**Hollow rotary joint actuator for robot arms**

**Who needs it**
- Operators who build and run their own robot arms and pay for repairs. They want one closed unit per joint, with its servo drive inside and the arm's cables through its middle.

**Performance**
- 67 N m continuously at 30 rpm; 157 N m peak for starts and stops.
- Carries 20 kg centred up to 0.3 m from the axis, and holds it when power fails.
- Takes 2,000 N across the axis at the output face.
- Turns ±170° and knows its angle at switch-on. Repeats within 0.1 mm at 300 mm radius.

**Size and fit**
- At most 155 mm long without plugs, 155 mm across and 5.5 kg.
- Clear passage for an 11 mm cable bundle.
- Arm: bore 111 H7 and eight M6 threads on a 127 mm circle. Everything behind the mounting face passes through the bore.
- Tool plate: bore 49 H7, sixteen M4 bolts on a 70 mm circle, and a 4 mm dowel on that circle, midway between two bolts.

**Supply and control**
- 48 V, limited to 12 A; 390 W at rated load. The supply takes no energy back.
- CAN commands. A two-channel stop input removes torque and holds the joint.

**Surroundings**
- Dust and oil mist at the output; dry inside the arm. Air up to 40 °C.
- The arm cools at least as well as an aluminium plate of 400 x 400 x 20 mm.

**Service**
- Electronics and angle sensors can be changed with hand tools, without opening any greased space.

**Business**
- 800 a year. Middle price: cost counts, but not at the expense of accuracy.
- The maker has turning, milling and fitting shops, and regular suppliers of castings, forgings, sheet work, mouldings, gears, grinding, heat treatment, coatings, circuit boards and catalogue parts.

## Design

## What the joint must turn and carry

At 30 rpm, 67 N m is 210 W at the output. The payload asks 20 × 9.81 × 0.3 = 59 N m, so rated torque covers it. The 2,000 N load acts 24 mm ahead of the output bearing and tilts it with 48 N m. The 111 mm bore limits everything behind the flange.

## Decisions

**1. A geared motor on one hollow line.** Direct drive needs no gear. But at 20 kPa of air-gap shear and 45 mm radius, 67 N m needs 67 / (2π × 0.045² × 20,000) = 0.26 m of motor, against 155 mm for the whole unit. A two-stage planetary gear fits better, but 3 arcminutes of backlash is 0.26 mm at 300 mm. I choose a strain wave gear. Its 200 and 202 teeth give 202 / 2 = 101:1.

**2. A hat-shaped gear, held by its brim.** A cup would put its bolted floor across the middle, where I want the shaft's rear seal and main bearing. The hat's brim is clamped to the housing, and the circular spline turns the output. Its rim is 76 mm, drilled to order on a 69 mm circle, so the clamping screws pass outside the teeth and between the load's threads.

**3. Friction carries the torque.** Twelve M4 class 12.9 screws clamp the spline: 12 × 4.7 kN × 0.15 × 34.5 mm = 292 N m. Twelve more clamp the brim: 12 × 3.5 kN × 0.15 × 51 mm = 321 N m. Both exceed 157 N m. These faces stay dry; spigots centre the pieces and dowels only clock them.

**4. One crossed roller bearing.** Two ball bearings would need a second row and more length. Here 52 rollers of 5 mm on an 84 mm circle take thrust, radial load and tilt. The radial load puts about 4 × 2,000 / (52 × 0.707) = 218 N on the worst roller; with tilt it stays below 500 N. The split outer ring is part of the case, in ground 100Cr6. The output ring is 42CrMo4. The aluminium boss plate lies 0.2 mm below its face, so the load seats on steel.

**5. An aluminium housing with a deep flange.** The 111 mm gear recess is as wide as the barrel outside. The flange must therefore surround it: 15 mm of flange covers a 9 mm recess and leaves 6 mm of metal behind. 6061-T6 also leads the motor's heat to the arm. Two M6 jacking threads free the close-fitting barrel.

**6. The motor and its margin.** At 75% gear efficiency and 0.2 N m of drag:

| Output | Motor must give | Motor has |
|---|---|---|
| 67 N m | 67 / (101 × 0.75) + 0.2 = 1.08 N m | 1.15 N m |
| 157 N m | 157 / (101 × 0.75) + 0.2 = 2.27 N m | 2.6 N m |
| 30 rpm | 3,030 rpm; 1.08 × 317.3 rad/s = 343 W | 360 W |

A bought frameless kit, 85 mm across with a 23 mm stack, leaves the middle open. The stator is bonded against a shoulder.

**7. A stiffly held rotor.** The cam overhangs the main bearing, so that bearing sits partly in a hub reaching into the gear's flexible tube. The bearings' middles are 54.5 mm apart. The rear 6805 locates the shaft both ways; the front 6806 slides under a 170 N spring. I estimate the cam's thrust at 133 N at peak torque, below the preload. The hollow shaft is 42CrMo4. At peak its key carries 2.27 N m / 13 mm = 175 N on 6 mm², or 29 MPa.

**8. The brake on the fast shaft.** An output brake would need 67 N m in the same bore. On the motor shaft, 1.5 N m holds 1.5 × 101 = 151.5 N m before losses. It is spring-set and released by 48 V.

**9. Output angle brought to the rear.** A motor encoder alone repeats 101 times per output turn. A sensor at the output would sit in grease, with its lead crossing the gear. Instead, a tube fixed to the output runs back through the shaft. It shields the user's cables, leaves a 12.5 mm bore and turns the second encoder ring beside the drive. Both encoders are absolute, with 20 bits.

**10. One ring-shaped drive board.** It lies on a carrier that also takes its heat, through a soft silicone pad. Motor currents are 1.08 / 0.13 = 8.3 A and 2.27 / 0.13 = 17.5 A rms; the motor connector takes 15 A, and 30 A at peak. Braking energy goes to a 10 ohm resistor on the arm: 53² / 10 = 281 W. Each stop channel can remove the gate drivers' supply and the brake's current by itself.

**11. Leads that never cross the joint.** Phase, brake and thermistor leads run rearward outside the brake, through slots that pass their plugs. The encoders use flat cables. No two external sockets are alike.

**12. Grease kept in its own space.** A fluoroelastomer seal with a dust lip closes the output. Two shaft seals keep grease from the tube and motor. O-rings seal both sides of the brim and the boss plate.

## Making 800 a year

A casting would still need every bearing seat and spigot turned, so I start from bar or tube.

- **Housing, boss plate, adapter plate, partition, carrier, rear cover:** turned 6061-T6, milled where needed. Related seats are cut in one chucking where possible.
- **Cable tube:** drilled through, turned against a tailstock and anodised.
- **Three bearing rings:** 100Cr6, turned and drilled soft, hardened, then ground. Rollers are selected for 0.004 mm preload.
- **Output ring and shaft:** 42CrMo4, turned and milled; the shaft's journals and seal tracks are ground.
- **Brake hub and motor encoder hub:** turned C45, the brake hub's square milled. The output encoder hub is turned 6061-T6.
- **Draw screw's collar and cup:** turned C45.
- **Output encoder's gauge:** turned and milled 6061-T6.
- **Board and pad:** an FR4 board and die-cut silicone.
- **Bought:** gear set, motor kit, brake, encoders, rollers, ball bearings, seals, connectors, fasteners, the hot-surface sign, and the draw screw's M8 rod and nuts, class 8.8.

## Assembly

1. Bond in the stator. Fit the dowels, adapter plate and wave spring.
2. Build the rotor, brake, partition and motor encoder on the bench. Keep the brake released while tightening its screws.
3. Draw the leads through the partition. Lower the rotor in on a mandrel, against the magnets' pull.
4. From the front, fit the rear shaft seal, key, flexspline, wave generator and circlip.
5. Build the output bearing with spline and output ring. Slide it over the flexspline while turning the shaft, with the brake released, then tighten the screws.
6. Fit the boss plate and tube. Set the output encoder by gauge.
7. Fit the carrier, pad, board, plugs and cover. Stick the hot-surface sign to the flange.

For service, six screws free the cover. The board, carrier and both encoders then come off from the rear; the motor encoder hub has puller threads. A draw screw, not in the model yet, is to come in the box and press this hub back on. With the cable tube taken out, its M8 rod runs through the shaft, from a 21.6 mm collar on the shaft's front end to a cup that bears on the hub alone.

## Check against the brief

- **67 N m at 30 rpm:** not shown yet; 1.08 of 1.15 N m and 343 of 360 W hang on an assumed 75% efficiency. Heat is 390 − 210 = 180 W, with an estimated 35 K rise: to be tested. That asks 180 / (0.35 × 35) = 15 W/m²K of the arm's plate; still air gives about 10, or 51 K, for which winding, grease and drive must be worked out. In 40 °C air even 35 K makes 40 + 35 = 75 °C on bare aluminium, which burns at a touch. The flange therefore carries a hot-surface sign on its front face, between two bolts, and the manual must warn of the hot flange and of the arm's metal beside it.
- **157 N m peak:** motor and clamped joints suffice; the bought gear, rated at 67 N m, needs its maker's repeated-peak rating with the 76 mm rim, and is to be tested at this peak. The 12 A supply limits it to an estimated 18 rpm.
- **20 kg at 0.3 m, held without power:** met; 59 N m against 67 N m rated and 151.5 N m of brake before losses.
- **2,000 N:** met by calculation. Tilt adds about 290 N to a brim screw clamped with 3,500 N. A roller's 500 N on 3.4 mm of raceway makes 0.418 × √(500 × 210,000 / (3.4 × 2.5)) = 1,470 MPa, against 4,000 MPa allowed.
- **±170° and known angle:** met by the output encoder, absolute over 360° where 340° is asked.
- **0.1 mm repeatability:** to be tested.
- **Size:** met; 138.8 mm long with the power socket, 140 mm across, of 155 mm each.
- **5.5 kg:** estimated below 5 kg; to be weighed.
- **11 mm bundle:** met; 12.5 mm bore.
- **Arm and tool fits:** met; 111 h7 barrel, 110.8 mm bands behind it, 49 h7 cap and the given hole patterns.
- **48 V, 390 W, CAN, braking energy and stop:** provided for; to be tested.
- **Dust, mist and 40 °C air:** not met until the cap's joint is sealed; the rest is to be tested.
- **Service:** met for the board; the encoders still lack two tools. The hub of the motor's code ring comes off with a puller, but would need a press to go back on; the draw screw replaces it. Even with 0.06 mm of interference, the hub grips with at most 210,000 × 0.06 / (24 × 6.52) = 81 MPa, where 6.52 allows for the give of both walls. Pressing it on then takes π × 24 × 6.2 × 81 × 0.15 = 5,680 N, or 0.2 × 5,680 × 0.008 = 9 N m on the M8 nut, which a spanner gives. The shaft's narrow front end carries 5,680 / 49 = 116 MPa, and 42CrMo4 bears over 500 MPa. The front shaft seal stays in place, so no greased space is opened. The model doesn't have the draw screw, nor the gauge that resets the output encoder; both must be added to the box.
- **800 a year:** suits the chosen processes.
- **Middle price:** not costed; the parts must be priced before release.

Weak spots still open:

- Below 70% gear efficiency, as with cold grease, rated torque exceeds the motor's rating. Efficiency must be measured at 3,030 rpm; if it falls short, the motor needs a longer stack.
- The spline joint holds 292 N m against an estimated 284 N m in a collision. That is 3% on an assumed friction, which must be measured, or a diamond-coated shim added.
- The tool is centred through three spigots, whose play allows about 0.055 mm of offset; the buyer has yet to say if that will do.
- The cap's joint has no seal, so oil mist or washing could pass round the tube to the encoders and drive. The boss plate's front face needs an O-ring groove.
- Changing the brake means opening the front of the gear; the buyer must be asked about this too.

design.py (build123d, millimetres) builds the pieces and their assembly, and ends with product, the parts list, where each made piece names the folder of its shop programs. Its other words: bodies: what moves as one, the first standing still; joins: how the copies of a body hold; joints: a tree, each at 0 in the pose drawn; couples: gears, screws, belts and cables; cables: drawn only; order: each copy with the way it comes from, and how far; show: about six seconds of the product at work; stands: false if it is held, hung or bolted down; mounted: what a wall, door or bench holds; part_of: the larger machine; yearly: how many are made in a year; spec: the ratings, loads, sizes and flows of such a product; drives: what moves each axis; tools: tool points with their payload; unit: two parts of one bought reducer or screw; tolerances: datums, sizes and fits that matter, by piece. Part 1 of 2:

FILE: design.py
"""Hollow strain wave joint actuator: 110 mm frame, 101:1, 48 V, with brake, two encoders and servo drive.

Every piece is built about its own z axis with z = 0 at its front end; the output end is the front.
A station (..._AT) is a distance along the axis from the face of the notched ring, positive to the rear.
Angles run round the axis from the top flange hole.
"""

import math
from dataclasses import dataclass

from build123d import *


# ---------------------------------------------------------------- fits, edges and threads
PILOT = 0.03  # play of a spigot, taken off the shaft
REGISTER = 0.02  # play of the spigots that centre the cam in the gear, and of the encoders' seats
CLOCKING = 0.1  # play round a dowel that only clocks a piece, which its spigot centres
GEAR_CLOCKING = 0.2  # the same in the bought gear, whose holes stray further from their places
SEALED = 0.06  # play of the spigot that carries an O-ring
SEAL_GRIP = 0.15  # a shaft seal's rubber rim is this much over its bore
GRIP = 0.01  # k5 journals and N7 seats of ball bearings
PRESS = 0.04  # interference of the pressed encoder hub and adapter plate
FLOAT = 0.02  # the sliding bearing's seat is this much over size, as pressing the adapter plate in closes it
SLIDE = 0.04  # JS6/js6, of the partition's spigot; under half of its offset reaches the cam
EDGE, LEAD = 0.3, 0.5  # broken edge, lead-in chamfer
LIP_LEAD, LIP_LEAD_L = 2.5, 3.5  # DIN 3760 lead-in for a seal's lip, 20 degrees: off the diameter, length
TRACK_RELIEF = 0.1  # a seal track lies this much under the journal whose bearing passes over it, within DIN 3760's h11
PITCH = {2: 0.4, 2.5: 0.45, 3: 0.5, 4: 0.7, 6: 1.0}
CLEAR = {2: 2.4, 2.5: 2.9, 3: 3.4, 4: 4.5, 6: 6.6}
CAP_HEAD = {2: (3.8, 1.5), 2.5: (4.5, 2), 3: (5.5, 2.5), 4: (7, 3)}  # ISO 4762: head, key
SUNK_KEY = {2: 1.3, 3: 2, 4: 2.5}  # ISO 10642
SUNK_HEAD = 2.24  # head diameter over thread diameter
CROSS_HEAD = 2.35  # the same of ISO 7046, to the cone's sharp edge, and of its ISO 15065 countersink
SINK = 0.05  # countersunk heads lie this far under the face
DRILL_POINT = 140

# ---------------------------------------------------------------- outside
CAP_D, CAP_L, BORE_D = 49, 2.5, 12.5
BOSS_D, BOSS_L = 48, 3
PLATE_D, PLATE_L = 63, 3.5
PLATE_SUNK = 0.2  # the boss plate lies this far under the output ring's face, so that the load seats on the ring alone
EAR_W, EAR_TIP, EAR_R, EAR_PLAY = 6, 38.1, 2, 0.1
OUTPUT_D, OUTPUT_L = 78, 6.5
RING_D, RING_L = 110, 8
NOTCH_W, NOTCH_DEPTH = 8.4, 4
BODY_D = 111  # nose and barrel; the barrel is the pilot for the machine's H7 bore
FLANGE_D, FLANGE_L, FLANGE_EDGE = 140, 15, 0.7
BAND_D, BAND_L = BODY_D - 0.2, 4  # both bands pass freely through that bore
COVER_D, COVER_L, COVER_WALL = 96, 19.5, 2
OUTPUT_AT, FLANGE_AT, BARREL_END = -8, 28, 97
BOSS_AT = OUTPUT_AT - BOSS_L
CAP_AT = BOSS_AT - CAP_L
COVER_AT = BARREL_END + 2 * BAND_L
END_AT = COVER_AT + COVER_L
AXIS_Z = FLANGE_D / 2
OUTPUT_TURN = 4


def spaced(count, first=0):
    """Angles evenly spaced round the axis."""
    return [first + 360 * k / count for k in range(count)]


# ---------------------------------------------------------------- hole patterns
MOUNT_PCD, MOUNT_ANGLES, JACK_ANGLES = 127, spaced(8), spaced(2, 112.5)
SIGN_W, SIGN_L, SIGN_PCD, SIGN_ANGLE = 12.5, 0.2, 125, 22.5  # the hot-surface sign, between two flange bolts
RING_PCD, SILVER_ANGLES, BLACK_ANGLES = 102, spaced(12), spaced(12, 15)
LOAD_PCD, LOAD_ANGLES, LOAD_PIN_ANGLES, EAR_ANGLES = 70, spaced(16, 11.25), [180], spaced(4, 45)
PLATE_PCD, PLATE_ANGLES = 51.5, spaced(2, 135)
CAP_PCD, CAP_ANGLES = 43, spaced(4)
COVER_SCREW_AT, COVER_ANGLES = 112, spaced(6, 24)
# Twelve M4 class 12.9 at 4.5 N m clamp the spline's dry faces with 4.7 kN each: 290 N m at a friction of 0.15, against 157 peak and 284 in a collision.
SPLINE_PCD, SPLINE_HOLE_D = 69, 4.3  # ISO 273 fine
SPLINE_ANGLES, SPLINE_PIN_ANGLES = [a for a in spaced(len(LOAD_ANGLES)) if a not in EAR_ANGLES], EAR_ANGLES[::2]  # between the load's threads
# The twelve silver M4 at 3.4 N m clamp the brim's dry faces with 3.5 kN each: 320 N m at that friction. Spigots centre brim and spline; the dowels only clock them.
BRIM_PIN_ANGLES, ADAPTER_ANGLES = spaced(2, 15), spaced(2, 105)
PARTITION_ANGLES, CARRIER_ANGLES, REAR_PIN_ANGLES = spaced(4), spaced(4, 45), [22.5]
REAR_PIN_DEPTH = 6  # in the housing: half the pin
HUB_PCD, HUB_ANGLES = 34, spaced(4, 45)
BRAKE_PCD, BRAKE_ANGLES, BRAKE_POST_ANGLES, BRAKE_SPRING_ANGLES = 69, spaced(3, 60), spaced(3, 30), spaced(3, 90)
BOARD_PCD, BOARD_ANGLES = 76, spaced(4, 45)
SET_SCREW_ANGLES = [0, 90]
PULLER_PCD, PULLER_ANGLES = 31.5, spaced(3)

# ---------------------------------------------------------------- crossed roller bearing
RACE_D, RACE_AT, RACE_GAP = 84, 16, 1
ROLLERS, ROLLER_D, ROLLER_L = 52, 5, 4.8
ROLLER_PRELOAD = 0.004  # the ground raceways are gauged, and the rollers taken from the 0.002 class that gives this
VEE = (ROLLER_D - ROLLER_PRELOAD) / math.sqrt(2)  # from the roller's centre to a corner of the raceway
SPLIT = 0.3  # each outer half stops this short of the corner, which leaves a grease groove
RELIEF_W = 1.2  # groove at the root of the inner raceway
QUENCH_R = 0.5  # radius at the foot of a hardened bore
SPIGOT_D = 95
TRACK_D, SEAL_D, SEAL_L = 80, 92, 5  # shaft seal 80 x 92 x 5
INNER_AT, INNER_END = -1.3, 23.5
TRACK_LEAD, TRACK_LEAD_L = 1.3, 1.8  # 20 degrees, running on from the output ring's rim, over which the lip comes

# ---------------------------------------------------------------- strain wave gear
MODULE, FLEX_TEETH, RIGID_TEETH = 0.3, 200, 202
RATIO = RIGID_TEETH / (RIGID_TEETH - FLEX_TEETH)
SPLINE_D, SPLINE_AT, SPLINE_L = 76, 3.5, 9  # the gear's maker turns and drills the rim to order: the usual 85 would not pass the output seal
FLEX_AT, FLEX_BORE, FLEX_WALL, DIAPHRAGM = 4, 58.6, 0.4, 0.5
BRIM_AT, BRIM_L, BRIM_BORE = 30.5, 3, 86
WAVE_AT, WAVE_L, CAM_D, CAM_L, WAVE_BALLS, WAVE_BALL_D = 4.5, 8.5, 44, 12.5, 23, 5
KEY_W, KEY_L, KEY_DEPTH, KEY_AT = 3, 8, 1.8, 11  # DIN 6885 A, small for the hollow shaft: 30 MPa at peak torque
CLIP_L, CLIP_GROOVE_D, CLIP_GROOVE_L = 1.2, 24.9, 1.3  # DIN 471 for a 26 mm shaft
ORING_D, ORING_CORD, ORING_GROOVE_W, ORING_GROOVE_DEPTH = 90, 1.5, 2.1, 1.15  # at the brim, squeezed 23%
PLATE_CORD, PLATE_GROOVE_D, PLATE_GROOVE_W, PLATE_GROOVE_AT = 1, 41.4, 1.4, -2.2  # O-ring 41 x 1 on the boss plate's spigot, squeezed 20%

# ---------------------------------------------------------------- ball bearings and shaft seals: bore, outside, width
B6803, B6805, B6806 = (17, 26, 5), (25, 37, 7), (30, 42, 7)
FRONT_SEAL, REAR_SEAL = (25, 32, 4), (30, 37, 4)
FRONT_SEAL_AT, REAR_SEAL_AT, MAIN_BEARING_AT, REAR_BEARING_AT, TUBE_BEARING_AT = -3, 22, 30, 84.5, 107
# The motor shaft runs in two bearings. The 6805 locates it both ways, between the partition's lip and a snap ring, and takes the cam's
# thrust (133 N at peak torque, 241 N in a collision). The 6806 slides in the adapter plate, where the wave spring preloads both with 170 N.
WAVE_SPRING_BORE, WAVE_SPRING_L = 36, 2.5
LIP_BORE = 33  # of the walls beside both bearings
SNAP_W, SNAP_L, SNAP_GROOVE_D, SNAP_GROOVE_L = 2.3, 1.5, 38, 1.6  # snap ring SB 37

# ---------------------------------------------------------------- motor and brake
STATOR_D, STATOR_BORE, STACK, MOTOR_AT, SLOTS, POLES = 85, 53, 23, 42.5, 18, 20
TOOTH_W, SLOT_D, SHOE_D, COIL_W, COIL_END = 4.5, 78, 56, 2.3, 4
LEAD_RING_L = 2
ROTOR_BORE, YOKE_D, AIR_GAP = 40, 46, 0.5
SHAFT_AT, SHAFT_END, SHAFT_BORE, CAM_SEAT_D, NECK_D, ENCODER_SEAT_D = -6.5, 99, 19.5, 26, 28, 24
HUB_D, HUB_FLANGE_L, HUB_L, HUB_SQUARE, HUB_CORNER, HUB_LEAD, SQUARE_PLAY = 50, 8, 12.5, 38, 8, 1, 0.2
BRAKE_D, BRAKE_BORE, BRAKE_AT, DISC_D = 74, 50, 72, 64
END_PLATE_L, DISC_L, ARMATURE_L, MAGNET_L, DISC_PLAY = 2, 3, 2.5, 9.5, 0.15
BRAKE_COIL, BRAKE_SPRING = (56, 64, 6), (3, 6)  # coil: bore, outside, length; spring: diameter, fitted length
HUB_AT = MOTOR_AT + STACK
ARMATURE_AT = BRAKE_AT + END_PLATE_L + DISC_L
MAGNET_AT = ARMATURE_AT + ARMATURE_L
WALL_AT = MAGNET_AT + MAGNET_L  # front face of the partition's wall

# ---------------------------------------------------------------- inner walls and seats
ADAPTER_AT, ADAPTER_HUB_D, ADAPTER_END = REAR_SEAL_AT - LEAD, 50, 37
ADAPTER_D, ADAPTER_LEAD_L = BODY_D - 0.5, 0.7  # its seat is a step under the gear's, which it passes without touching
STATOR_STOP_D, BARREL_BORE = 82, 94
PLATE_HUB_D, BOSS_PLATE_END, CAP_PILOT_D, CAP_PILOT_L = 43, 1.5, 22, 1
TUBE_BODY_D, TUBE_D, SETTING_ROOM = 18.5, 17, 0.7  # the step between them leaves the output encoder's hub this room to be set
PARTITION_AT, WALL_L, RECESS_D = 81.5, 4, 88
CARRIER_PILOT_L, CARRIER_BORE, RIM_END = 1.5, 84, 115.5  # the rim ends below the plugs' wires
WEB_AT, WEB_L, LEDGE_AT, CARRIER_HUB_D = 106, 3.5, 113, 30
TROUGH_D, LUG_W, LUG_R, REST_ANGLES = 83.6, 5.5, 3.2, [90, 270]  # the board lies on a lug at each screw, and on two more beside its sockets
CARRIER_AT = COVER_AT - BAND_L - CARRIER_PILOT_L
COVER_BORE = COVER_D - 2 * COVER_WALL

# ---------------------------------------------------------------- encoders
CODE_D, CODE_BORE, CODE_L, CODE_GAP, CODE_DISC_L = 49, 36, 1.5, 0.4, 1.5
UNDERCUT_DEPTH, UNDERCUT_L = 0.2, 0.6  # at the foot of each code ring's spigot, so that the ring lies on its face
HEAD_BORE, HEAD_D, HEAD_SWEEP, HEAD_L, SENSOR_L, HEAD_PCD, HEAD_SCREW_ANGLE = 33, 62, 70, 1.6, 1, 55, 26
MOTOR_HEAD_ANGLE, OUTPUT_HEAD_ANGLE = -14, 14
MOTOR_HUB_AT = REAR_BEARING_AT + B6805[2]
MOTOR_CODE_AT = WALL_AT + WALL_L + HEAD_L + SENSOR_L + CODE_GAP
OUTPUT_CODE_AT = WEB_AT - HEAD_L - SENSOR_L - CODE_GAP - CODE_L
OUTPUT_HUB_AT = OUTPUT_CODE_AT - CODE_DISC_L
COLLAR_D, SET_SCREW_AT, FLAT_L, FLAT_DEPTH = 25, 104.4, 4, 0.4
ABUTMENT_D, END_PLAY = 19.5, 0.3  # the collar's step, which shuts the tube's bearing in by its inner ring alone

# ---------------------------------------------------------------- drive board, sockets and cable ways
BOARD_D, BOARD_BORE, BOARD_L, BOARD_HOLE_D = 83, 31, 1.6, 2.7
BOARD_TOP = LEDGE_AT + BOARD_L
WAY_R, WAY_W = 39.5, 6  # the leads' radius; the slots let the plugs through
PARTITION_WAY_R, CARRIER_WAY_R, BOARD_NOTCH = WAY_R + 1, WAY_R - 1, 4
PHASE_ANGLES, BRAKE_LEAD_ANGLE, SENSOR_ANGLE = (293, 296.5, 300), 243, 252  # where the leads come up
BRAKE_WAY, PHASE_WAY, ENCODER_WAY = (240, 255), (285, 300), (-19, 19)  # from and to, in degrees
CARRIER_WAYS, MOTOR_WAY = (BRAKE_WAY, PHASE_WAY, ENCODER_WAY), (BRAKE_WAY[0], PHASE_WAY[1])
PAD_BORE, PAD_D, PAD_SWEEP, PAD_L = 42, 68, (145, 215), 4  # the board squeezes the pad to 3.5
# Side-entry sockets, no two alike: length along the lead, width, height; then the plug's length inside and outside.
MR30, MR30_PLUG, PHASE_PITCH, PHASE_PIN_BACK = (9, 12.4, 5.2), (6, 7), 3.5, 13.3
GH2, GH6, GH7, GH_PLUG = (4.1, 5.8, 4.2), (4.1, 10.8, 4.2), (4.1, 12, 4.2), (2.8, 2.4)
PICO, PICO_PLUG = (4.2, 4.3, 3.4), (2.8, 1.5)
SHROUD = 0.6
# Their mouths: x, y and the way they face. The motor's lies along the board, with 25 mm free behind its plug for the stroke, the wires and a finger.
MOTOR_MOUTH, BRAKE_MOUTH, SENSOR_MOUTH, ENCODER_MOUTH_R = (2, -24.2, 0), (-18.1, -26.5, 270), (-2.4, -36.1, 180), 33
# Upright sockets, no two alike: width, depth, height (Micro-Fit: of two ways); and their places on the board.
XT30, MICRO_FIT, MICRO_FIT_FOOT, MICRO_FIT_PITCH = (10.2, 5.2, 10.7), (3.8, 7.4, 9.9), (7.2, 7.4, 3), 3
POWER_XY, RESISTOR_XY, CAN_XY, STOP_XY = (-17, 29), (-6.5, 29), (3.4, 29), (16.3, 29)
RESISTOR_WAYS, CAN_WAYS, STOP_WAYS = 2, 4, 6
POWER_PITCH, POWER_HOLE_D, PHASE_HOLE_D = 5, 1.8, 1.9  # the pins of the two heavy sockets
PHASE_PIN_XY = (MOTOR_MOUTH[0] - PHASE_PIN_BACK, MOTOR_MOUTH[1])
WINDOW_PLAY, LATCH_ROOM, WINDOW_R = 1, 3, 1.6


# ================================================================ drawing helpers
def polar(radius, angle):
    return radius * math.cos(math.radians(angle)), radius * math.sin(math.radians(angle))


def outline(corners):
    """The (radius, z) points of a half section given as (diameter, z) or (diameter, z, chamfer) corners."""
    points = [(c[0] / 2, c[1]) for c in corners]
    out = []
    for k, (corner, p) in enumerate(zip(corners, points)):
        if len(corner) == 2:
            out.append(p)
            continue
        for q in (points[k - 1], points[(k + 1) % len(points)]):
            share = corner[2] / math.dist(p, q)
            out.append((p[0] + (q[0] - p[0]) * share, p[1] + (q[1] - p[1]) * share))
    return out


def from_front(corners):
    """A half section given in stations, moved so that its front end is z = 0."""
    front = min(c[1] for c in corners)
    return [(c[0], c[1] - front, *c[2:]) for c in corners]


def half_section(corners):
    return Plane.XZ * Face(Wire.make_polygon(outline(corners)))


def rim(part, d, z):
    """The circular edge of that diameter at that height."""
    return [e for e in part.edges().filter_by(GeomType.CIRCLE) if abs(e.radius - d / 2) < 0.01 and abs(e.arc_center.Z - z) < 0.01]


def annulus(bore, outside, z=0):
    with BuildSketch(Plane.XY.offset(z)) as ring:
        Circle(outside / 2)
        Circle(bore / 2, mode=Mode.SUBTRACT)
    return ring.sketch


@dataclass
class Holes:
    """Like holes on a pitch circle, from the face at z. way: +1 drilled rearward, -1 forward."""

    kind: str  # drill, tap or ream
    d: float
    circle: float
    angles: list
    z: float
    way: int
    depth: float
    through: bool = False
    mouth: float = 0  # diameter of the 90 degree chamfer or countersink
    counterbore: tuple = ()  # diameter, depth
    far_mouth: float = 0  # diameter of the chamfer where a through hole comes out

    @property
    def spots(self):
        return [polar(self.circle / 2, a) for a in self.angles]

    @property
    def drill_d(self):
        return {"drill": self.d, "tap": self.d - PITCH.get(self.d, 0), "ream": self.d - 0.2}[self.kind]

    @property
    def drill_depth(self):
        """Full-diameter depth of a blind hole's drill: room for the tap's or reamer's lead."""
        return self.depth + {"drill": 0, "tap": 1.6 * PITCH.get(self.d, 0), "ream": 0.8}[self.kind]

    @property
    def point(self):
        return self.drill_d / 2 / math.tan(math.radians(DRILL_POINT / 2))

    def cutters(self):
        side = [(self.d, 0)]
        if self.mouth:
            side = [(self.mouth, 0), (self.d, (self.mouth - self.d) / 2)]
        if self.counterbore:
            side = [(self.counterbore[0], 0), self.counterbore, (self.d, self.counterbore[1])]
        foot = [(self.d, self.depth)]
        if self.far_mouth:
            foot = [(self.d, self.depth - (self.far_mouth - self.d) / 2), (self.far_mouth, self.depth)]
        end = [(0, self.depth)] if self.through else [(self.drill_d, self.depth), (self.drill_d, self.drill_depth), (0, self.drill_depth + self.point)]
        corners = [(d, self.z + self.way * s) for d, s in [(0, 0), *side, *foot, *end]]
        cutter = Solid.revolve(half_section(corners), 360, Axis.Z)
        return [Pos(spot) * cutter for spot in self.spots]


def tapped(size, circle, angles, z, way, depth, through=False):
    return Holes("tap", size, circle, angles, z, way, depth, through, mouth=size + (0.6 if size > 3 else 0.2))


def reamed(d, circle, angles, z, way, depth, through=False):
    return Holes("ream", d, circle, angles, z, way, depth, through, mouth=d + 2 * EDGE)


def clearance(size, circle, angles, z, way, depth, **mouth):
    return Holes("drill", CLEAR[size], circle, angles, z, way, depth, True, **mouth)


def clocking(d, circle, angles, z, way, depth, through=True, play=CLOCKING):
    return Holes("drill", d + play, circle, angles, z, way, depth, through, mouth=d + play + 2 * EDGE)


def sunk_mouth(size):
    return SUNK_HEAD * size + 2 * SINK


def countersunk(size, circle, angles, z, way, depth):
    return clearance(size, circle, angles, z, way, depth, mouth=sunk_mouth(size))


def cutters(patterns):
    return [cutter for holes in patterns for cutter in holes.cutters()]


def radial(radius, angle, z):
    """A plane on a round face, its z axis pointing out."""
    return Plane(origin=(*polar(radius, angle), z), x_dir=(0, 0, 1), z_dir=(*polar(1, angle), 0))


@dataclass
class SideHoles:
    """Like holes drilled toward the axis through a round wall."""

    kind: str  # drill or tap
    d: float
    outside: float
    bore: float
    angles: list
    z: float
    mouth: float = 0

    @property
    def depth(self):
        return (self.outside - self.bore) / 2 + 0.5

    def cutters(self):
        top = [(self.mouth + 1, 0.5), (self.d, (self.d - self.mouth) / 2)] if self.mouth else [(self.d, 0.5)]
        cutter = Solid.revolve(half_section([(0, 0.5), *top, (self.d, -self.depth), (0, -self.depth)]), 360, Axis.Z).rotate(Axis.Z, 45)
        return [radial(self.outside / 2, a, self.z) * cutter for a in self.angles]


def cable_way(radius, start, end, z):
    """A curved slot for leads."""
    with BuildSketch(Plane.XY.offset(z)) as slot:
        SlotArc(Edge.make_circle(radius, start_angle=start, end_angle=end), WAY_W)
    return slot.sketch


def eared_outline(play, z):
    """The boss plate's disc with its four ears; with no play, their pocket in the output ring."""
    with BuildSketch(Plane.XY.offset(z)) as shape:
        Circle(PLATE_D / 2 - play)
        with PolarLocations(0, len(EAR_ANGLES), EAR_ANGLES[0]):
            Rectangle(EAR_TIP - play, EAR_W - 2 * play, align=(Align.MIN, Align.CENTER))
        radius = lambda v: math.hypot(v.X, v.Y)
        fillet([v for v in shape.vertices() if radius(v) > LOAD_PCD / 2], EAR_R - play)
        roots = [v for v in shape.vertices() if radius(v) < PLATE_D / 2 + 0.01 and min(abs(v.X), abs(v.Y)) > EAR_W]
        fillet(roots, EAR_R + play)
    return shape.sketch


def head_angles(middle):
    return [middle - HEAD_SCREW_ANGLE, middle + HEAD_SCREW_ANGLE]


def row_length(ways):
    """From the first to the last pin of a Micro-Fit socket's row."""
    return (ways / 2 - 1) * MICRO_FIT_PITCH


# ================================================================ made pieces
HOUSING_L = BARREL_END - FLANGE_AT
HOUSING_FLOOR = ADAPTER_END - FLANGE_AT
HOUSING = from_front([
    (BODY_D, FLANGE_AT, EDGE), (FLANGE_D, FLANGE_AT, FLANGE_EDGE), (FLANGE_D, FLANGE_AT + FLANGE_L, FLANGE_EDGE), (BODY_D, FLANGE_AT + FLANGE_L),
    (BODY_D, BARREL_END, EDGE), (BARREL_BORE, BARREL_END, LEAD), (BARREL_BORE, HUB_AT + 1), (STATOR_D, HUB_AT + 1, LEAD), (STATOR_D, MOTOR_AT),
    (STATOR_STOP_D, MOTOR_AT), (STATOR_STOP_D, ADAPTER_END, EDGE), (ADAPTER_D, ADAPTER_END), (ADAPTER_D, BRIM_AT + BRIM_L + ADAPTER_LEAD_L),
    (BODY_D, BRIM_AT + BRIM_L)])
HOUSING_HOLES = [
    clearance(6, MOUNT_PCD, MOUNT_ANGLES, 0, 1, FLANGE_L, mouth=7, far_mouth=CLEAR[6] + 2 * EDGE),  # ISO 273 medium, for M6 bolts
    Holes("tap", 6, MOUNT_PCD, JACK_ANGLES, 0, 1, FLANGE_L, True, mouth=6.2, far_mouth=6 + 2 * EDGE),
    tapped(4, RING_PCD, SILVER_ANGLES, HOUSING_FLOOR, 1, 8.5),
    tapped(3, RING_PCD, ADAPTER_ANGLES, HOUSING_FLOOR, 1, 7.5),
    reamed(4, RING_PCD, BRIM_PIN_ANGLES, HOUSING_FLOOR, 1, 5),
    tapped(3, RING_PCD, PARTITION_ANGLES + CARRIER_ANGLES, HOUSING_L, -1, 9.5),
    reamed(3, RING_PCD, REAR_PIN_ANGLES, HOUSING_L, -1, REAR_PIN_DEPTH)]


def make_housing():
    """Mounting flange and motor barrel, with a recess for the gear and a seat for the stator."""
    with BuildPart() as part:
        revolve(half_section(HOUSING), Axis.Z)
        add(cutters(HOUSING_HOLES), mode=Mode.SUBTRACT)
    return part.part


LAND_D = RACE_D + RACE_GAP
SPLIT_D = RACE_D + 2 * (VEE - SPLIT)
FLANK_L = VEE - RACE_GAP / 2
NOTCHED_RING = [
    (SEAL_D, 0, 0.2), (RING_D, 0, EDGE), (RING_D, RING_L, 0.2), (SPIGOT_D - REGISTER, RING_L), (SPIGOT_D - REGISTER, RACE_AT - SPLIT, EDGE),
    (SPLIT_D, RACE_AT - SPLIT), (LAND_D, RACE_AT - FLANK_L), (LAND_D, SEAL_L), (SEAL_D, SEAL_L)]
NOTCHED_RING_HOLES = [clearance(4, RING_PCD, sorted(SILVER_ANGLES + BLACK_ANGLES), NOTCH_DEPTH, 1, RING_L - NOTCH_DEPTH)]


def make_notched_ring():
    """Front half of the output bearing's outer ring: seal seat, one raceway, and an open pocket for each screw head."""
    with BuildPart() as part:
        revolve(half_section(NOTCHED_RING), Axis.Z)
        with BuildSketch():
            with PolarLocations(RING_PCD / 2 + NOTCH_W / 2, len(SILVER_ANGLES + BLACK_ANGLES)):
                SlotCenterToCenter(NOTCH_W, NOTCH_W)
        extrude(amount=NOTCH_DEPTH, mode=Mode.SUBTRACT)
        add(cutters(NOTCHED_RING_HOLES), mode=Mode.SUBTRACT)
    return part.part


NOSE_L = BRIM_AT - RING_L
ORING_PCD = ORING_D + ORING_CORD
NOSE_RING = from_front([
    (SPIGOT_D, RING_L, LEAD), (BODY_D - REGISTER, RING_L, EDGE), (BODY_D - REGISTER, BRIM_AT, EDGE), (LAND_D, BRIM_AT, EDGE),
    (LAND_D, RACE_AT + FLANK_L), (SPLIT_D, RACE_AT + SPLIT), (SPIGOT_D, RACE_AT + SPLIT)])
NOSE_RING_HOLES = [
    tapped(4, RING_PCD, BLACK_ANGLES, 0, 1, 7.2),
    clearance(4, RING_PCD, SILVER_ANGLES, NOSE_L, -1, NOSE_L),
    clocking(4, RING_PCD, BRIM_PIN_ANGLES, NOSE_L, -1, 5.5, through=False)]


def make_nose_ring():
    """Rear half of the outer ring. It pilots in the housing and clamps the flexspline's brim."""
    with BuildPart() as part:
        revolve(half_section(NOSE_RING), Axis.Z)
        fillet(rim(part, SPIGOT_D, RACE_AT + SPLIT - RING_L), QUENCH_R)
        extrude(annulus(ORING_PCD - ORING_GROOVE_W, ORING_PCD + ORING_GROOVE_W, NOSE_L), -ORING_GROOVE_DEPTH, mode=Mode.SUBTRACT)
        add(cutters(NOSE_RING_HOLES), mode=Mode.SUBTRACT)
    return part.part


INNER_L = INNER_END - INNER_AT
INNER_LAND_D = RACE_D - RACE_GAP
INNER_BORE = FLEX_BORE + 3
ROOT_D = RACE_D - 2 * VEE
INNER_RING = from_front([
    (SPLINE_D, INNER_AT, EDGE), (TRACK_D - TRACK_LEAD, INNER_AT), (TRACK_D, INNER_AT + TRACK_LEAD_L), (TRACK_D, RACE_AT - 6),
    (INNER_LAND_D, RACE_AT - 4.5), (INNER_LAND_D, RACE_AT - FLANK_L),
    (ROOT_D + RELIEF_W, RACE_AT - RELIEF_W / 2), (ROOT_D, RACE_AT - RELIEF_W / 2), (ROOT_D, RACE_AT + RELIEF_W / 2), (ROOT_D + RELIEF_W, RACE_AT + RELIEF_W / 2),
    (INNER_LAND_D, RACE_AT + FLANK_L), (INNER_LAND_D, INNER_END, LEAD), (INNER_BORE, INNER_END, EDGE), (INNER_BORE, SPLINE_AT + SPLINE_L, EDGE), (SPLINE_D, SPLINE_AT + SPLINE_L)])
INNER_RING_HOLES = [Holes("drill", SPLINE_HOLE_D, SPLINE_PCD, SPLINE_ANGLES, INNER_L, -1, INNER_END - SPLINE_AT - SPLINE_L, True)]


def make_inner_ring():
    """Inner ring of the output bearing. Its collar carries the seal track and centres the circular spline and the output ring."""
    with BuildPart() as part:
        revolve(half_section(INNER_RING), Axis.Z)
        fillet(rim(part, SPLINE_D, SPLINE_AT + SPLINE_L - INNER_AT), QUENCH_R)
        add(cutters(INNER_RING_HOLES), mode=Mode.SUBTRACT)
    return part.part


OUTPUT_RING_L = SPLINE_AT - OUTPUT_AT
OUTPUT_RING = [
    (PLATE_HUB_D, PLATE_L, LEAD), (PLATE_D, PLATE_L), (PLATE_D, 0), (OUTPUT_D, 0, EDGE), (OUTPUT_D, OUTPUT_L, 0.2), (SPLINE_D - REGISTER, OUTPUT_L),
    (SPLINE_D - REGISTER, OUTPUT_RING_L, EDGE), (PLATE_HUB_D, OUTPUT_RING_L, EDGE)]
OUTPUT_RING_HOLES = [
    tapped(4, LOAD_PCD, LOAD_ANGLES, 0, 1, 8),  # the load's sixteen M4 bolts
    reamed(4, LOAD_PCD, LOAD_PIN_ANGLES, 0, 1, 4),  # the load's ISO 2338 dowel
    tapped(2, LOAD_PCD, EAR_ANGLES, PLATE_L, 1, 3.6),
    tapped(4, PLATE_PCD, PLATE_ANGLES, PLATE_L, 1, 5.7),
    tapped(4, SPLINE_PCD, SPLINE_ANGLES, OUTPUT_RING_L, -1, 6.1),
    reamed(3, LOAD_PCD, SPLINE_PIN_ANGLES, OUTPUT_RING_L, -1, 4)]


def make_output_ring():
    """The face that the load is bolted to, pocketed for the boss plate. Where holes from both faces meet, threadlocker seals them."""
    with BuildPart() as part:
        revolve(half_section(OUTPUT_RING), Axis.Z)
        extrude(eared_outline(0, 0), PLATE_L, mode=Mode.SUBTRACT)
        add(cutters(OUTPUT_RING_HOLES), mode=Mode.SUBTRACT)
    return part.part


BLANK_D = 2 * EAR_TIP + 1  # the disc from which the ears are milled
PLATE_SPIGOT_D = PLATE_HUB_D - SEALED
PLATE_AT, PLATE_FACE = OUTPUT_AT + PLATE_SUNK, BOSS_L + PLATE_SUNK
EAR_SEAT = (4.2, 2.3)
SCALLOP_D = 10.1  # lets the countersink and the screw's head past the boss
BOSS_PLATE = from_front([
    (CAP_PILOT_D, BOSS_AT, EDGE), (BOSS_D, BOSS_AT, 0.2), (BOSS_D, PLATE_AT), (BLANK_D, PLATE_AT), (BLANK_D, OUTPUT_AT + PLATE_L),
    (PLATE_SPIGOT_D, OUTPUT_AT + PLATE_L), (PLATE_SPIGOT_D, PLATE_GROOVE_AT), (PLATE_GROOVE_D, PLATE_GROOVE_AT), (PLATE_GROOVE_D, PLATE_GROOVE_AT + PLATE_GROOVE_W),
    (PLATE_SPIGOT_D, PLATE_GROOVE_AT + PLATE_GROOVE_W), (PLATE_SPIGOT_D, BOSS_PLATE_END, LEAD), (FRONT_SEAL[1], BOSS_PLATE_END, LEAD), (FRONT_SEAL[1], FRONT_SEAL_AT),
    (FRONT_SEAL[0] + 3, FRONT_SEAL_AT), (FRONT_SEAL[0] + 3, SHAFT_AT - 1), (CAP_PILOT_D, SHAFT_AT - 1)])
BOSS_PLATE_HOLES = [
    tapped(2, CAP_PCD, CAP_ANGLES, 0, 1, 4.3),
    clearance(4, PLATE_PCD, PLATE_ANGLES, PLATE_FACE, 1, PLATE_L - PLATE_SUNK, mouth=CROSS_HEAD * 4),
    clearance(2, LOAD_PCD, EAR_ANGLES, PLATE_FACE, 1, PLATE_L - PLATE_SUNK, counterbore=EAR_SEAT)]


def make_boss_plate():
    """Closes the gear at the front, and holds the motor shaft's front seal."""
    with BuildPart() as part:
        revolve(half_section(BOSS_PLATE), Axis.Z)
        extrude(eared_outline(EAR_PLAY, 0), BOSS_PLATE_END - BOSS_AT, mode=Mode.INTERSECT)
        with BuildSketch():
            with PolarLocations(PLATE_PCD / 2, len(PLATE_ANGLES), PLATE_ANGLES[0]):
                Circle(SCALLOP_D / 2)
        extrude(amount=PLATE_FACE, mode=Mode.SUBTRACT)
        add(cutters(BOSS_PLATE_HOLES), mode=Mode.SUBTRACT)
    return part.part


CABLE_TUBE = from_front([
    (BORE_D, CAP_AT, EDGE), (CAP_D, CAP_AT, 0.4), (CAP_D, BOSS_AT, 0.2), (CAP_PILOT_D - PILOT, BOSS_AT), (CAP_PILOT_D - PILOT, BOSS_AT + CAP_PILOT_L, 0.2),
    (TUBE_BODY_D, BOSS_AT + CAP_PILOT_L), (TUBE_BODY_D, OUTPUT_HUB_AT - SETTING_ROOM), (TUBE_D - REGISTER, OUTPUT_HUB_AT - SETTING_ROOM),
    (TUBE_D - REGISTER, END_AT, LEAD), (BORE_D, END_AT, LEAD)])
FLAT_R = TUBE_D / 2 - FLAT_DEPTH
CABLE_TUBE_HOLES = [countersunk(2, CAP_PCD, CAP_ANGLES, 0, 1, CAP_L)]


def make_cable_tube():
    """The cap and its tube, which shields the user's cables and turns the output encoder."""
    with BuildPart() as part:
        revolve(half_section(CABLE_TUBE), Axis.Z)
        with BuildSketch(*[radial(FLAT_R, a, SET_SCREW_AT - CAP_AT) for a in SET_SCREW_ANGLES]):  # a flat for each set screw
            Rectangle(FLAT_L, TUBE_D / 2)
        extrude(amount=2 * FLAT_DEPTH, mode=Mode.SUBTRACT)
        add(cutters(CABLE_TUBE_HOLES), mode=Mode.SUBTRACT)
    return part.part


ADAPTER_FACE = BRIM_AT + BRIM_L - ADAPTER_AT
ADAPTER_L = ADAPTER_END - ADAPTER_AT - ADAPTER_FACE
WAVE_SPRING_AT = MAIN_BEARING_AT - WAVE_SPRING_L
ADAPTER_PLATE = from_front([
    (REAR_SEAL[1], ADAPTER_AT, LEAD), (ADAPTER_HUB_D, ADAPTER_AT, LEAD), (ADAPTER_HUB_D, BRIM_AT + BRIM_L), (ADAPTER_D + PRESS, BRIM_AT + BRIM_L, EDGE),
    (ADAPTER_D + PRESS, ADAPTER_END, EDGE), (B6806[1] + FLOAT, ADAPTER_END, LEAD), (B6806[1] + FLOAT, WAVE_SPRING_AT), (LIP_BORE, WAVE_SPRING_AT),
    (LIP_BORE, REAR_SEAL_AT + REAR_SEAL[2]), (REAR_SEAL[1], REAR_SEAL_AT + REAR_SEAL[2])])
ADAPTER_PLATE_HOLES = [
    clearance(4, RING_PCD, SILVER_ANGLES, ADAPTER_FACE, 1, ADAPTER_L),
    countersunk(3, RING_PCD, ADAPTER_ANGLES, ADAPTER_FACE, 1, ADAPTER_L),
    clocking(4, RING_PCD, BRIM_PIN_ANGLES, ADAPTER_FACE, 1, ADAPTER_L)]


def make_adapter_plate():
    """Parts the gear from the motor, and holds the shaft's main bearing and, from the front, its rear seal"""
    with BuildPart() as part:
        revolve(half_section(ADAPTER_PLATE), Axis.Z)
        extrude(annulus(ORING_PCD - ORING_GROOVE_W, ORING_PCD + ORING_GROOVE_W, ADAPTER_FACE), ORING_GROOVE_DEPTH, mode=Mode.SUBTRACT)
        add(cutters(ADAPTER_PLATE_HOLES), mode=Mode.SUBTRACT)
    return part.part


ROTOR_SEAT_END = HUB_AT - 0.2  # short of the rotor's end, so that the hub's flange bears on the rotor
MAIN_BEARING_END = MAIN_BEARING_AT + B6806[2]
REAR_TRACK_D = REAR_SEAL[0] - TRACK_RELIEF
MOTOR_SHAFT = from_front([
    (SHAFT_BORE, SHAFT_AT, EDGE), (FRONT_SEAL[0] - LIP_LEAD, SHAFT_AT), (FRONT_SEAL[0], SHAFT_AT + LIP_LEAD_L), (FRONT_SEAL[0], BOSS_PLATE_END - 1),
    (CAM_SEAT_D - GRIP, BOSS_PLATE_END), (CAM_SEAT_D - GRIP, WAVE_AT - CLIP_GROOVE_L), (CLIP_GROOVE_D, WAVE_AT - CLIP_GROOVE_L), (CLIP_GROOVE_D, WAVE_AT),
    (CAM_SEAT_D - GRIP, WAVE_AT), (CAM_SEAT_D - GRIP, WAVE_AT + CAM_L), (REAR_TRACK_D - LIP_LEAD, WAVE_AT + CAM_L), (REAR_TRACK_D, WAVE_AT + CAM_L + LIP_LEAD_L),
    (REAR_TRACK_D, MAIN_BEARING_AT - 2), (B6806[0] + GRIP, MAIN_BEARING_AT - 1), (B6806[0] + GRIP, MAIN_BEARING_END), (B6806[0] + 3, MAIN_BEARING_END),
    (B6806[0] + 3, MOTOR_AT - 2), (ROTOR_BORE + 4, MOTOR_AT - 2, EDGE), (ROTOR_BORE + 4, MOTOR_AT), (ROTOR_BORE - PILOT, MOTOR_AT),
    (ROTOR_BORE - PILOT, ROTOR_SEAT_END, EDGE), (NECK_D - PILOT, ROTOR_SEAT_END), (NECK_D - PILOT, REAR_BEARING_AT, EDGE), (B6805[0] + GRIP, REAR_BEARING_AT),
    (B6805[0] + GRIP, MOTOR_HUB_AT + 0.2), (ENCODER_SEAT_D + PRESS, MOTOR_HUB_AT + 0.9), (ENCODER_SEAT_D + PRESS, SHAFT_END, LEAD), (SHAFT_BORE, SHAFT_END, EDGE)])
MOTOR_SHAFT_HOLES = [tapped(2.5, HUB_PCD, HUB_ANGLES, ROTOR_SEAT_END - SHAFT_AT, -1, 5)]


def make_motor_shaft():
    """Hollow shaft that carries the cam, the rotor, the brake hub and the motor encoder"""
    with BuildPart() as part:
        revolve(half_section(MOTOR_SHAFT), Axis.Z)
        with BuildSketch(radial(CAM_SEAT_D / 2 - KEY_DEPTH, 0, KEY_AT - SHAFT_AT)):
            SlotOverall(KEY_L, KEY_W)
        extrude(amount=KEY_W, mode=Mode.SUBTRACT)
        add(cutters(MOTOR_SHAFT_HOLES), mode=Mode.SUBTRACT)
    return part.part


BRAKE_HUB = [(NECK_D, 0, LEAD), (HUB_D, 0, EDGE), (HUB_D, HUB_L), (NECK_D, HUB_L, EDGE)]
BRAKE_HUB_HOLES = [clearance(2.5, HUB_PCD, HUB_ANGLES, HUB_L, -1, HUB_L)]


def hub_square(play, z):
    with BuildSketch(Plane.XY.offset(z)) as square:
        RectangleRounded(HUB_SQUARE + play, HUB_SQUARE + play, HUB_CORNER + play / 2)
    return square.sketch


def make_brake_hub():
    """Its flange clamps the rotor, and its square drives the brake disc"""
    with BuildPart() as part:
        revolve(half_section(BRAKE_HUB), Axis.Z)
        split(bisect_by=Plane.XY.offset(HUB_FLANGE_L), keep=Keep.BOTTOM)
        extrude(hub_square(0, HUB_FLANGE_L), HUB_L - HUB_FLANGE_L)
        chamfer(part.faces().sort_by(Axis.Z)[-1].outer_wire().edges(), HUB_LEAD)
        Hole(NECK_D / 2)
        chamfer(rim(part, NECK_D, HUB_L), EDGE)
        add(cutters(BRAKE_HUB_HOLES), mode=Mode.SUBTRACT)
    return part.part


PARTITION_WALL = WALL_AT - PARTITION_AT
PARTITION_L = BARREL_END + BAND_L - PARTITION_AT
SNAP_GROOVE_AT = REAR_BEARING_AT - SNAP_GROOVE_L
PARTITION = from_front([
    (B6805[1], PARTITION_AT, LEAD), (BRAKE_BORE - PILOT, PARTITION_AT, LEAD), (BRAKE_BORE - PILOT, WALL_AT), (BARREL_BORE - SLIDE, WALL_AT, LEAD),
    (BARREL_BORE - SLIDE, BARREL_END), (BAND_D, BARREL_END, EDGE), (BAND_D, BARREL_END + BAND_L, EDGE), (RECESS_D, BARREL_END + BAND_L, LEAD),
    (RECESS_D, WALL_AT + WALL_L), (LIP_BORE, WALL_AT + WALL_L, EDGE), (LIP_BORE, MOTOR_HUB_AT), (B6805[1], MOTOR_HUB_AT),
    (B6805[1], REAR_BEARING_AT), (SNAP_GROOVE_D, REAR_BEARING_AT), (SNAP_GROOVE_D, SNAP_GROOVE_AT), (B6805[1], SNAP_GROOVE_AT)])
PARTITION_HOLES = [
    countersunk(3, RING_PCD, PARTITION_ANGLES, PARTITION_L, -1, BAND_L),
    clearance(3, RING_PCD, CARRIER_ANGLES, PARTITION_L, -1, BAND_L),
    clocking(3, RING_PCD, REAR_PIN_ANGLES, PARTITION_L, -1, BAND_L),
    clearance(3, BRAKE_PCD, BRAKE_ANGLES, PARTITION_WALL + WALL_L, -1, WALL_L),
    tapped(2, HEAD_PCD, head_angles(MOTOR_HEAD_ANGLE), PARTITION_WALL + WALL_L, -1, WALL_L, True)]


def make_partition():
    """The first band. It closes the motor space, and holds the rear bearing, the brake and the motor's read head."""
    with BuildPart() as part:
        revolve(half_section(PARTITION), Axis.Z)
        extrude(cable_way(PARTITION_WAY_R, *MOTOR_WAY, PARTITION_WALL), WALL_L, mode=Mode.SUBTRACT)
        add(cutters(PARTITION_HOLES), mode=Mode.SUBTRACT)
    return part.part


CARRIER_WEB, CARRIER_FLOOR, CARRIER_LEDGE = WEB_AT - CARRIER_AT, WEB_AT + WEB_L - CARRIER_AT, LEDGE_AT - CARRIER_AT
TUBE_BEARING_END = TUBE_BEARING_AT + B6803[2]
CARRIER = from_front([
    (CARRIER_BORE, CARRIER_AT, EDGE), (RECESS_D - PILOT, CARRIER_AT, EDGE), (RECESS_D - PILOT, COVER_AT - BAND_L), (BAND_D, COVER_AT - BAND_L, EDGE),
    (BAND_D, COVER_AT, LEAD), (COVER_BORE - 2 * PILOT, COVER_AT), (COVER_BORE - 2 * PILOT, RIM_END, LEAD), (CARRIER_BORE, RIM_END, EDGE), (CARRIER_BORE, LEDGE_AT),
    (B6803[1] - 3, LEDGE_AT), (B6803[1] - 3, TUBE_BEARING_END), (B6803[1] - GRIP, TUBE_BEARING_END), (B6803[1] - GRIP, WEB_AT, LEAD), (CARRIER_BORE, WEB_AT)])
CARRIER_HOLES = [
    countersunk(3, RING_PCD, CARRIER_ANGLES, CARRIER_PILOT_L + BAND_L, -1, BAND_L),
    clocking(3, RING_PCD, REAR_PIN_ANGLES, CARRIER_PILOT_L, 1, REAR_PIN_DEPTH - BAND_L + EDGE, through=False),  # blind, so that it shuts the pin in
    tapped(2.5, BOARD_PCD, BOARD_ANGLES, CARRIER_LEDGE, -1, LEDGE_AT - WEB_AT, True),
    tapped(2, HEAD_PCD, head_angles(OUTPUT_HEAD_ANGLE), CARRIER_FLOOR, -1, WEB_L, True)]
CARRIER_SIDE_HOLES = SideHoles("tap", 2, COVER_BORE, TROUGH_D - 3, COVER_ANGLES, COVER_SCREW_AT - CARRIER_AT)


def trough_outline():
    """The room under the board, with the lugs standing into it"""
    with BuildSketch() as trough:
        Circle(TROUGH_D / 2)
        with Locations(*[Location(polar(BOARD_PCD / 2 + LUG_W / 2, a), a) for a in BOARD_ANGLES + REST_ANGLES]):
            SlotCenterToCenter(LUG_W, LUG_W, mode=Mode.SUBTRACT)
        fillet([v for v in trough.vertices() if math.hypot(v.X, v.Y) > TROUGH_D / 2 - 0.01 and abs(v.Y) > 1], LUG_R)
    return trough.sketch


def make_carrier():
    """The second band. Its web holds the tube's bearing, the output's read head and the drive board, and draws off the board's heat."""
    with BuildPart() as part:
        revolve(half_section(CARRIER), Axis.Z)
        with BuildSketch(Plane.XY.offset(CARRIER_FLOOR)):
            add(trough_outline())
            Circle(CARRIER_HUB_D / 2, mode=Mode.SUBTRACT)
        extrude(amount=CARRIER_LEDGE - CARRIER_FLOOR, mode=Mode.SUBTRACT)
        for way in CARRIER_WAYS:
            extrude(cable_way(CARRIER_WAY_R, *way, CARRIER_WEB), WEB_L, mode=Mode.SUBTRACT)
        add(cutters([*CARRIER_HOLES, CARRIER_SIDE_HOLES]), mode=Mode.SUBTRACT)
    return part.part


CODE_SPIGOT_D = CODE_BORE - REGISTER
MOTOR_CODE_SEAT, OUTPUT_CODE_SEAT = MOTOR_CODE_AT + CODE_L - MOTOR_HUB_AT, OUTPUT_CODE_AT - OUTPUT_HUB_AT


def undercut(seat, way):
    """Half section of the undercut of a code ring's spigot, which stands on that seat and points rearward (+1) or forward (-1)"""
    root = CODE_SPIGOT_D - 2 * UNDERCUT_DEPTH
    return half_section([(CODE_SPIGOT_D, seat), (root, seat), (root, seat + way * UNDERCUT_L / 2), (CODE_SPIGOT_D, seat + way * UNDERCUT_L)])


MOTOR_ENCODER_HUB = from_front([
    (ENCODER_SEAT_D + 1.6, MOTOR_HUB_AT), (NECK_D, MOTOR_HUB_AT, 0.2), (NECK_D, MOTOR_CODE_AT), (CODE_SPIGOT_D, MOTOR_CODE_AT, EDGE),
    (CODE_SPIGOT_D, MOTOR_CODE_AT + CODE_L), (CODE_D, MOTOR_CODE_AT + CODE_L), (CODE_D, MOTOR_CODE_AT + CODE_L + CODE_DISC_L, EDGE),
    (ENCODER_SEAT_D, MOTOR_CODE_AT + CODE_L + CODE_DISC_L, EDGE), (ENCODER_SEAT_D, MOTOR_HUB_AT + 1.3), (ENCODER_SEAT_D + 1.6, MOTOR_HUB_AT + 0.5)])
PULLER_HOLES = Holes("tap", 2.5, PULLER_PCD, PULLER_ANGLES, MOTOR_CODE_AT + CODE_L + CODE_DISC_L - MOTOR_HUB_AT, -1, CODE_L + CODE_DISC_L, True)


def make_motor_encoder_hub():
    """Steel like the shaft, so that it stays tight when hot, and pressed on against the rear bearing's inner ring. Three threads take a puller, which draws it off with its code ring unharmed"""
    with BuildPart() as part:
        revolve(half_section(MOTOR_ENCODER_HUB), Axis.Z)
        revolve(undercut(MOTOR_CODE_SEAT, -1), Axis.Z, mode=Mode.SUBTRACT)
        add(PULLER_HOLES.cutters(), mode=Mode.SUBTRACT)
    return part.part


OUTPUT_ENCODER_HUB = from_front([
    (TUBE_D, OUTPUT_HUB_AT, EDGE), (CODE_D, OUTPUT_HUB_AT, EDGE), (CODE_D, OUTPUT_CODE_AT), (CODE_SPIGOT_D, OUTPUT_CODE_AT),
    (CODE_SPIGOT_D, OUTPUT_CODE_AT + CODE_L, EDGE), (COLLAR_D, OUTPUT_CODE_AT + CODE_L), (COLLAR_D, TUBE_BEARING_AT - 0.5, EDGE),
    (ABUTMENT_D, TUBE_BEARING_AT - 0.5), (ABUTMENT_D, TUBE_BEARING_AT - END_PLAY), (TUBE_D, TUBE_BEARING_AT - END_PLAY, EDGE)])
SET_SCREW_HOLES = SideHoles("tap", 2.5, COLLAR_D, TUBE_D, SET_SCREW_ANGLES, SET_SCREW_AT - OUTPUT_HUB_AT)


def make_output_encoder_hub():
    """It is slid along the tube to set the read head's gap, and two set screws on the tube's flats clock and hold it"""
    with BuildPart() as part:
        revolve(half_section(OUTPUT_ENCODER_HUB), Axis.Z)
        revolve(undercut(OUTPUT_CODE_SEAT, 1), Axis.Z, mode=Mode.SUBTRACT)
        add(SET_SCREW_HOLES.cutters(), mode=Mode.SUBTRACT)
    return part.part

REAR_COVER = [
    (COVER_BORE, 0, LEAD), (COVER_D, 0, 0.2), (COVER_D, COVER_L, LEAD), (TUBE_D + 0.6, COVER_L, EDGE), (TUBE_D + 0.6, COVER_L - COVER_WALL), (COVER_BORE, COVER_L - COVER_WALL)]
COVER_HOLES = SideHoles("drill", CLEAR[2], COVER_D, COVER_BORE, COVER_ANGLES, COVER_SCREW_AT - COVER_AT, sunk_mouth(2))
# Centre, width and height of each socket's window; the latches face the axis
WINDOWS = [(POWER_XY, XT30[0] + 2 * WINDOW_PLAY, XT30[1] + 2 * WINDOW_PLAY)] + [
    ((x, y - LATCH_ROOM / 2), MICRO_FIT[0] + row_length(ways) + 2 * WINDOW_PLAY, MICRO_FIT[1] + 2 * WINDOW_PLAY + LATCH_ROOM)
    for (x, y), ways in ((RESISTOR_XY, RESISTOR_WAYS), (CAN_XY, CAN_WAYS), (STOP_XY, STOP_WAYS))]


def make_rear_cover():
    with BuildPart() as part:
        revolve(half_section(REAR_COVER), Axis.Z)
        with BuildSketch(Plane.XY.offset(COVER_L)):
            for centre, width, height in WINDOWS:
                with Locations(centre):
                    RectangleRounded(width, height, WINDOW_R)
        extrude(amount=-COVER_WALL, mode=Mode.SUBTRACT)
        mouths = part.faces().sort_by(Axis.Z)[-1].inner_wires()
        chamfer([edge for mouth in mouths if mouth.center().Y > TUBE_D for edge in mouth.edges()], EDGE)  # the windows' edges
        add(COVER_HOLES.cutters(), mode=Mode.SUBTRACT)
    return part.part


def board_outline():
    """A ring, cut back at the cable ways."""
    with BuildSketch() as board:
        Circle(BOARD_D / 2)
        Circle(BOARD_BORE / 2, mode=Mode.SUBTRACT)
        for start, end in CARRIER_WAYS:
            SlotArc(Edge.make_circle(BOARD_D / 2, start_angle=start, end_angle=end), 2 * BOARD_NOTCH, mode=Mode.SUBTRACT)
    return board.sketch


def make_drive_board():
    """48 V servo drive, bare"""
    with BuildPart() as part:
        extrude(board_outline(), BOARD_L)
        with PolarLocations(BOARD_PCD / 2, len(BOARD_ANGLES), BOARD_ANGLES[0]):
            Hole(BOARD_HOLE_D / 2)
        with Locations(POWER_XY), GridLocations(POWER_PITCH, 0, 2, 1):
            Hole(POWER_HOLE_D / 2)
        with Locations(PHASE_PIN_XY), GridLocations(0, PHASE_PITCH, 1, 3):
            Hole(PHASE_HOLE_D / 2)
    return part.part


def make_gap_pad():
    """Self-adhesive, very soft, heat-conducting silicone between the bridge and the carrier's web"""
    with BuildPart() as part:
        with BuildSketch():
            SlotArc(Edge.make_circle((PAD_BORE + PAD_D) / 4, start_angle=PAD_SWEEP[0], end_angle=PAD_SWEEP[1]), (PAD_D - PAD_BORE) / 2)
        extrude(amount=PAD_L)
    return part.part


def make_hot_surface_sign():
    """Self-adhesive triangle, drawn without its print. Its point is toward +x."""
    height = SIGN_W * math.sin(math.radians(60))
    with BuildPart() as part:
        with BuildSketch() as triangle:
            Polygon((-height / 2, -SIGN_W / 2), (height / 2, 0), (-height / 2, SIGN_W / 2))
            fillet(triangle.vertices(), 1)
        extrude(amount=SIGN_L)
    return part.part


def make_roller():
    with BuildPart() as part:
        Cylinder(ROLLER_D / 2, ROLLER_L)
        chamfer(part.edges().filter_by(GeomType.CIRCLE), 0.2)
    return part.part


def make_flexspline():
    """Silk hat flexspline, drawn round and with a plain band for its teeth, which the cam presses into mesh at two places"""
    tube, band = FLEX_BORE + 2 * FLEX_WALL, MODULE * (FLEX_TEETH + 1)
    web, band_end = BRIM_AT + (BRIM_L - DIAPHRAGM) / 2, FLEX_AT + SPLINE_L - 0.5
    with BuildPart() as part:
        revolve(half_section(from_front([
            (FLEX_BORE, FLEX_AT), (band, FLEX_AT, EDGE), (band, band_end), (tube, band_end + 3), (tube, web, 1.2), (BRIM_BORE, web), (BRIM_BORE, BRIM_AT),
            (BODY_D - REGISTER, BRIM_AT, EDGE), (BODY_D - REGISTER, BRIM_AT + BRIM_L, EDGE), (BRIM_BORE, BRIM_AT + BRIM_L), (BRIM_BORE, web + DIAPHRAGM), (FLEX_BORE, web + DIAPHRAGM, 1.5)])), Axis.Z)
        add(cutters([clearance(4, RING_PCD, SILVER_ANGLES, BRIM_AT - FLEX_AT, 1, BRIM_L),
                     clocking(4, RING_PCD, BRIM_PIN_ANGLES, BRIM_AT + BRIM_L - FLEX_AT, -1, BRIM_L, play=GEAR_CLOCKING)]), mode=Mode.SUBTRACT)
    return part.part


def make_circular_spline():
    """Rigid internal gear, its teeth drawn as a bore at the pitch circle"""
    bore = MODULE * RIGID_TEETH
    with BuildPart() as part:
        revolve(half_section([(bore, 0, EDGE), (SPLINE_D - REGISTER, 0, LEAD), (SPLINE_D - REGISTER, SPLINE_L, LEAD), (bore, SPLINE_L, LEAD)]), Axis.Z)
        add(cutters([Holes("drill", SPLINE_HOLE_D, SPLINE_PCD, SPLINE_ANGLES, 0, 1, SPLINE_L, True),
                     clocking(3, LOAD_PCD, SPLINE_PIN_ANGLES, 0, 1, SPLINE_L, play=GEAR_CLOCKING)]), mode=Mode.SUBTRACT)
    return part.part


def make_wave_generator_cam():
    with BuildPart() as part:
        with BuildSketch():
            Ellipse(CAM_D / 2 + MODULE, CAM_D / 2 - MODULE)
        extrude(amount=WAVE_L)
        Cylinder(CAM_SEAT_D / 2 + 4, CAM_L, align=(Align.CENTER, Align.CENTER, Align.MIN))
        Hole(CAM_SEAT_D / 2)
        with BuildSketch():
            Rectangle(CAM_SEAT_D / 2 + KEY_W - KEY_DEPTH + 0.2, KEY_W, align=(Align.MIN, Align.CENTER))
        extrude(amount=CAM_L, mode=Mode.SUBTRACT)
    return part.part


def make_wave_generator_bearing():
    """Thin flexible ball bearing on the cam; its outer race is drawn round"""
    race, outside = 1.6, FLEX_BORE - 0.06
    with BuildPart() as part:
        with BuildSketch():
            Ellipse(CAM_D / 2 + race + MODULE, CAM_D / 2 + race - MODULE)
            Ellipse(CAM_D / 2 + MODULE, CAM_D / 2 - MODULE, mode=Mode.SUBTRACT)
        extrude(amount=WAVE_L)
        extrude(annulus(outside - 2 * race, outside), WAVE_L)
        with Locations((0, 0, WAVE_L / 2)):
            with PolarLocations((CAM_D + outside) / 4, WAVE_BALLS, 5):
                Sphere(WAVE_BALL_D / 2)
    return part.part


def make_stator_core():
    with BuildPart() as part:
        with BuildSketch():
            Circle(STATOR_D / 2 - PILOT)
            Circle(SLOT_D / 2, mode=Mode.SUBTRACT)
            with PolarLocations(0, SLOTS):
                Rectangle(SLOT_D / 2 + 1, TOOTH_W, align=(Align.MIN, Align.CENTER))
                Rectangle(SHOE_D / 2, TOOTH_W + 3, align=(Align.MIN, Align.CENTER))
            Circle(STATOR_BORE / 2, mode=Mode.SUBTRACT)
        extrude(amount=STACK)
    return part.part
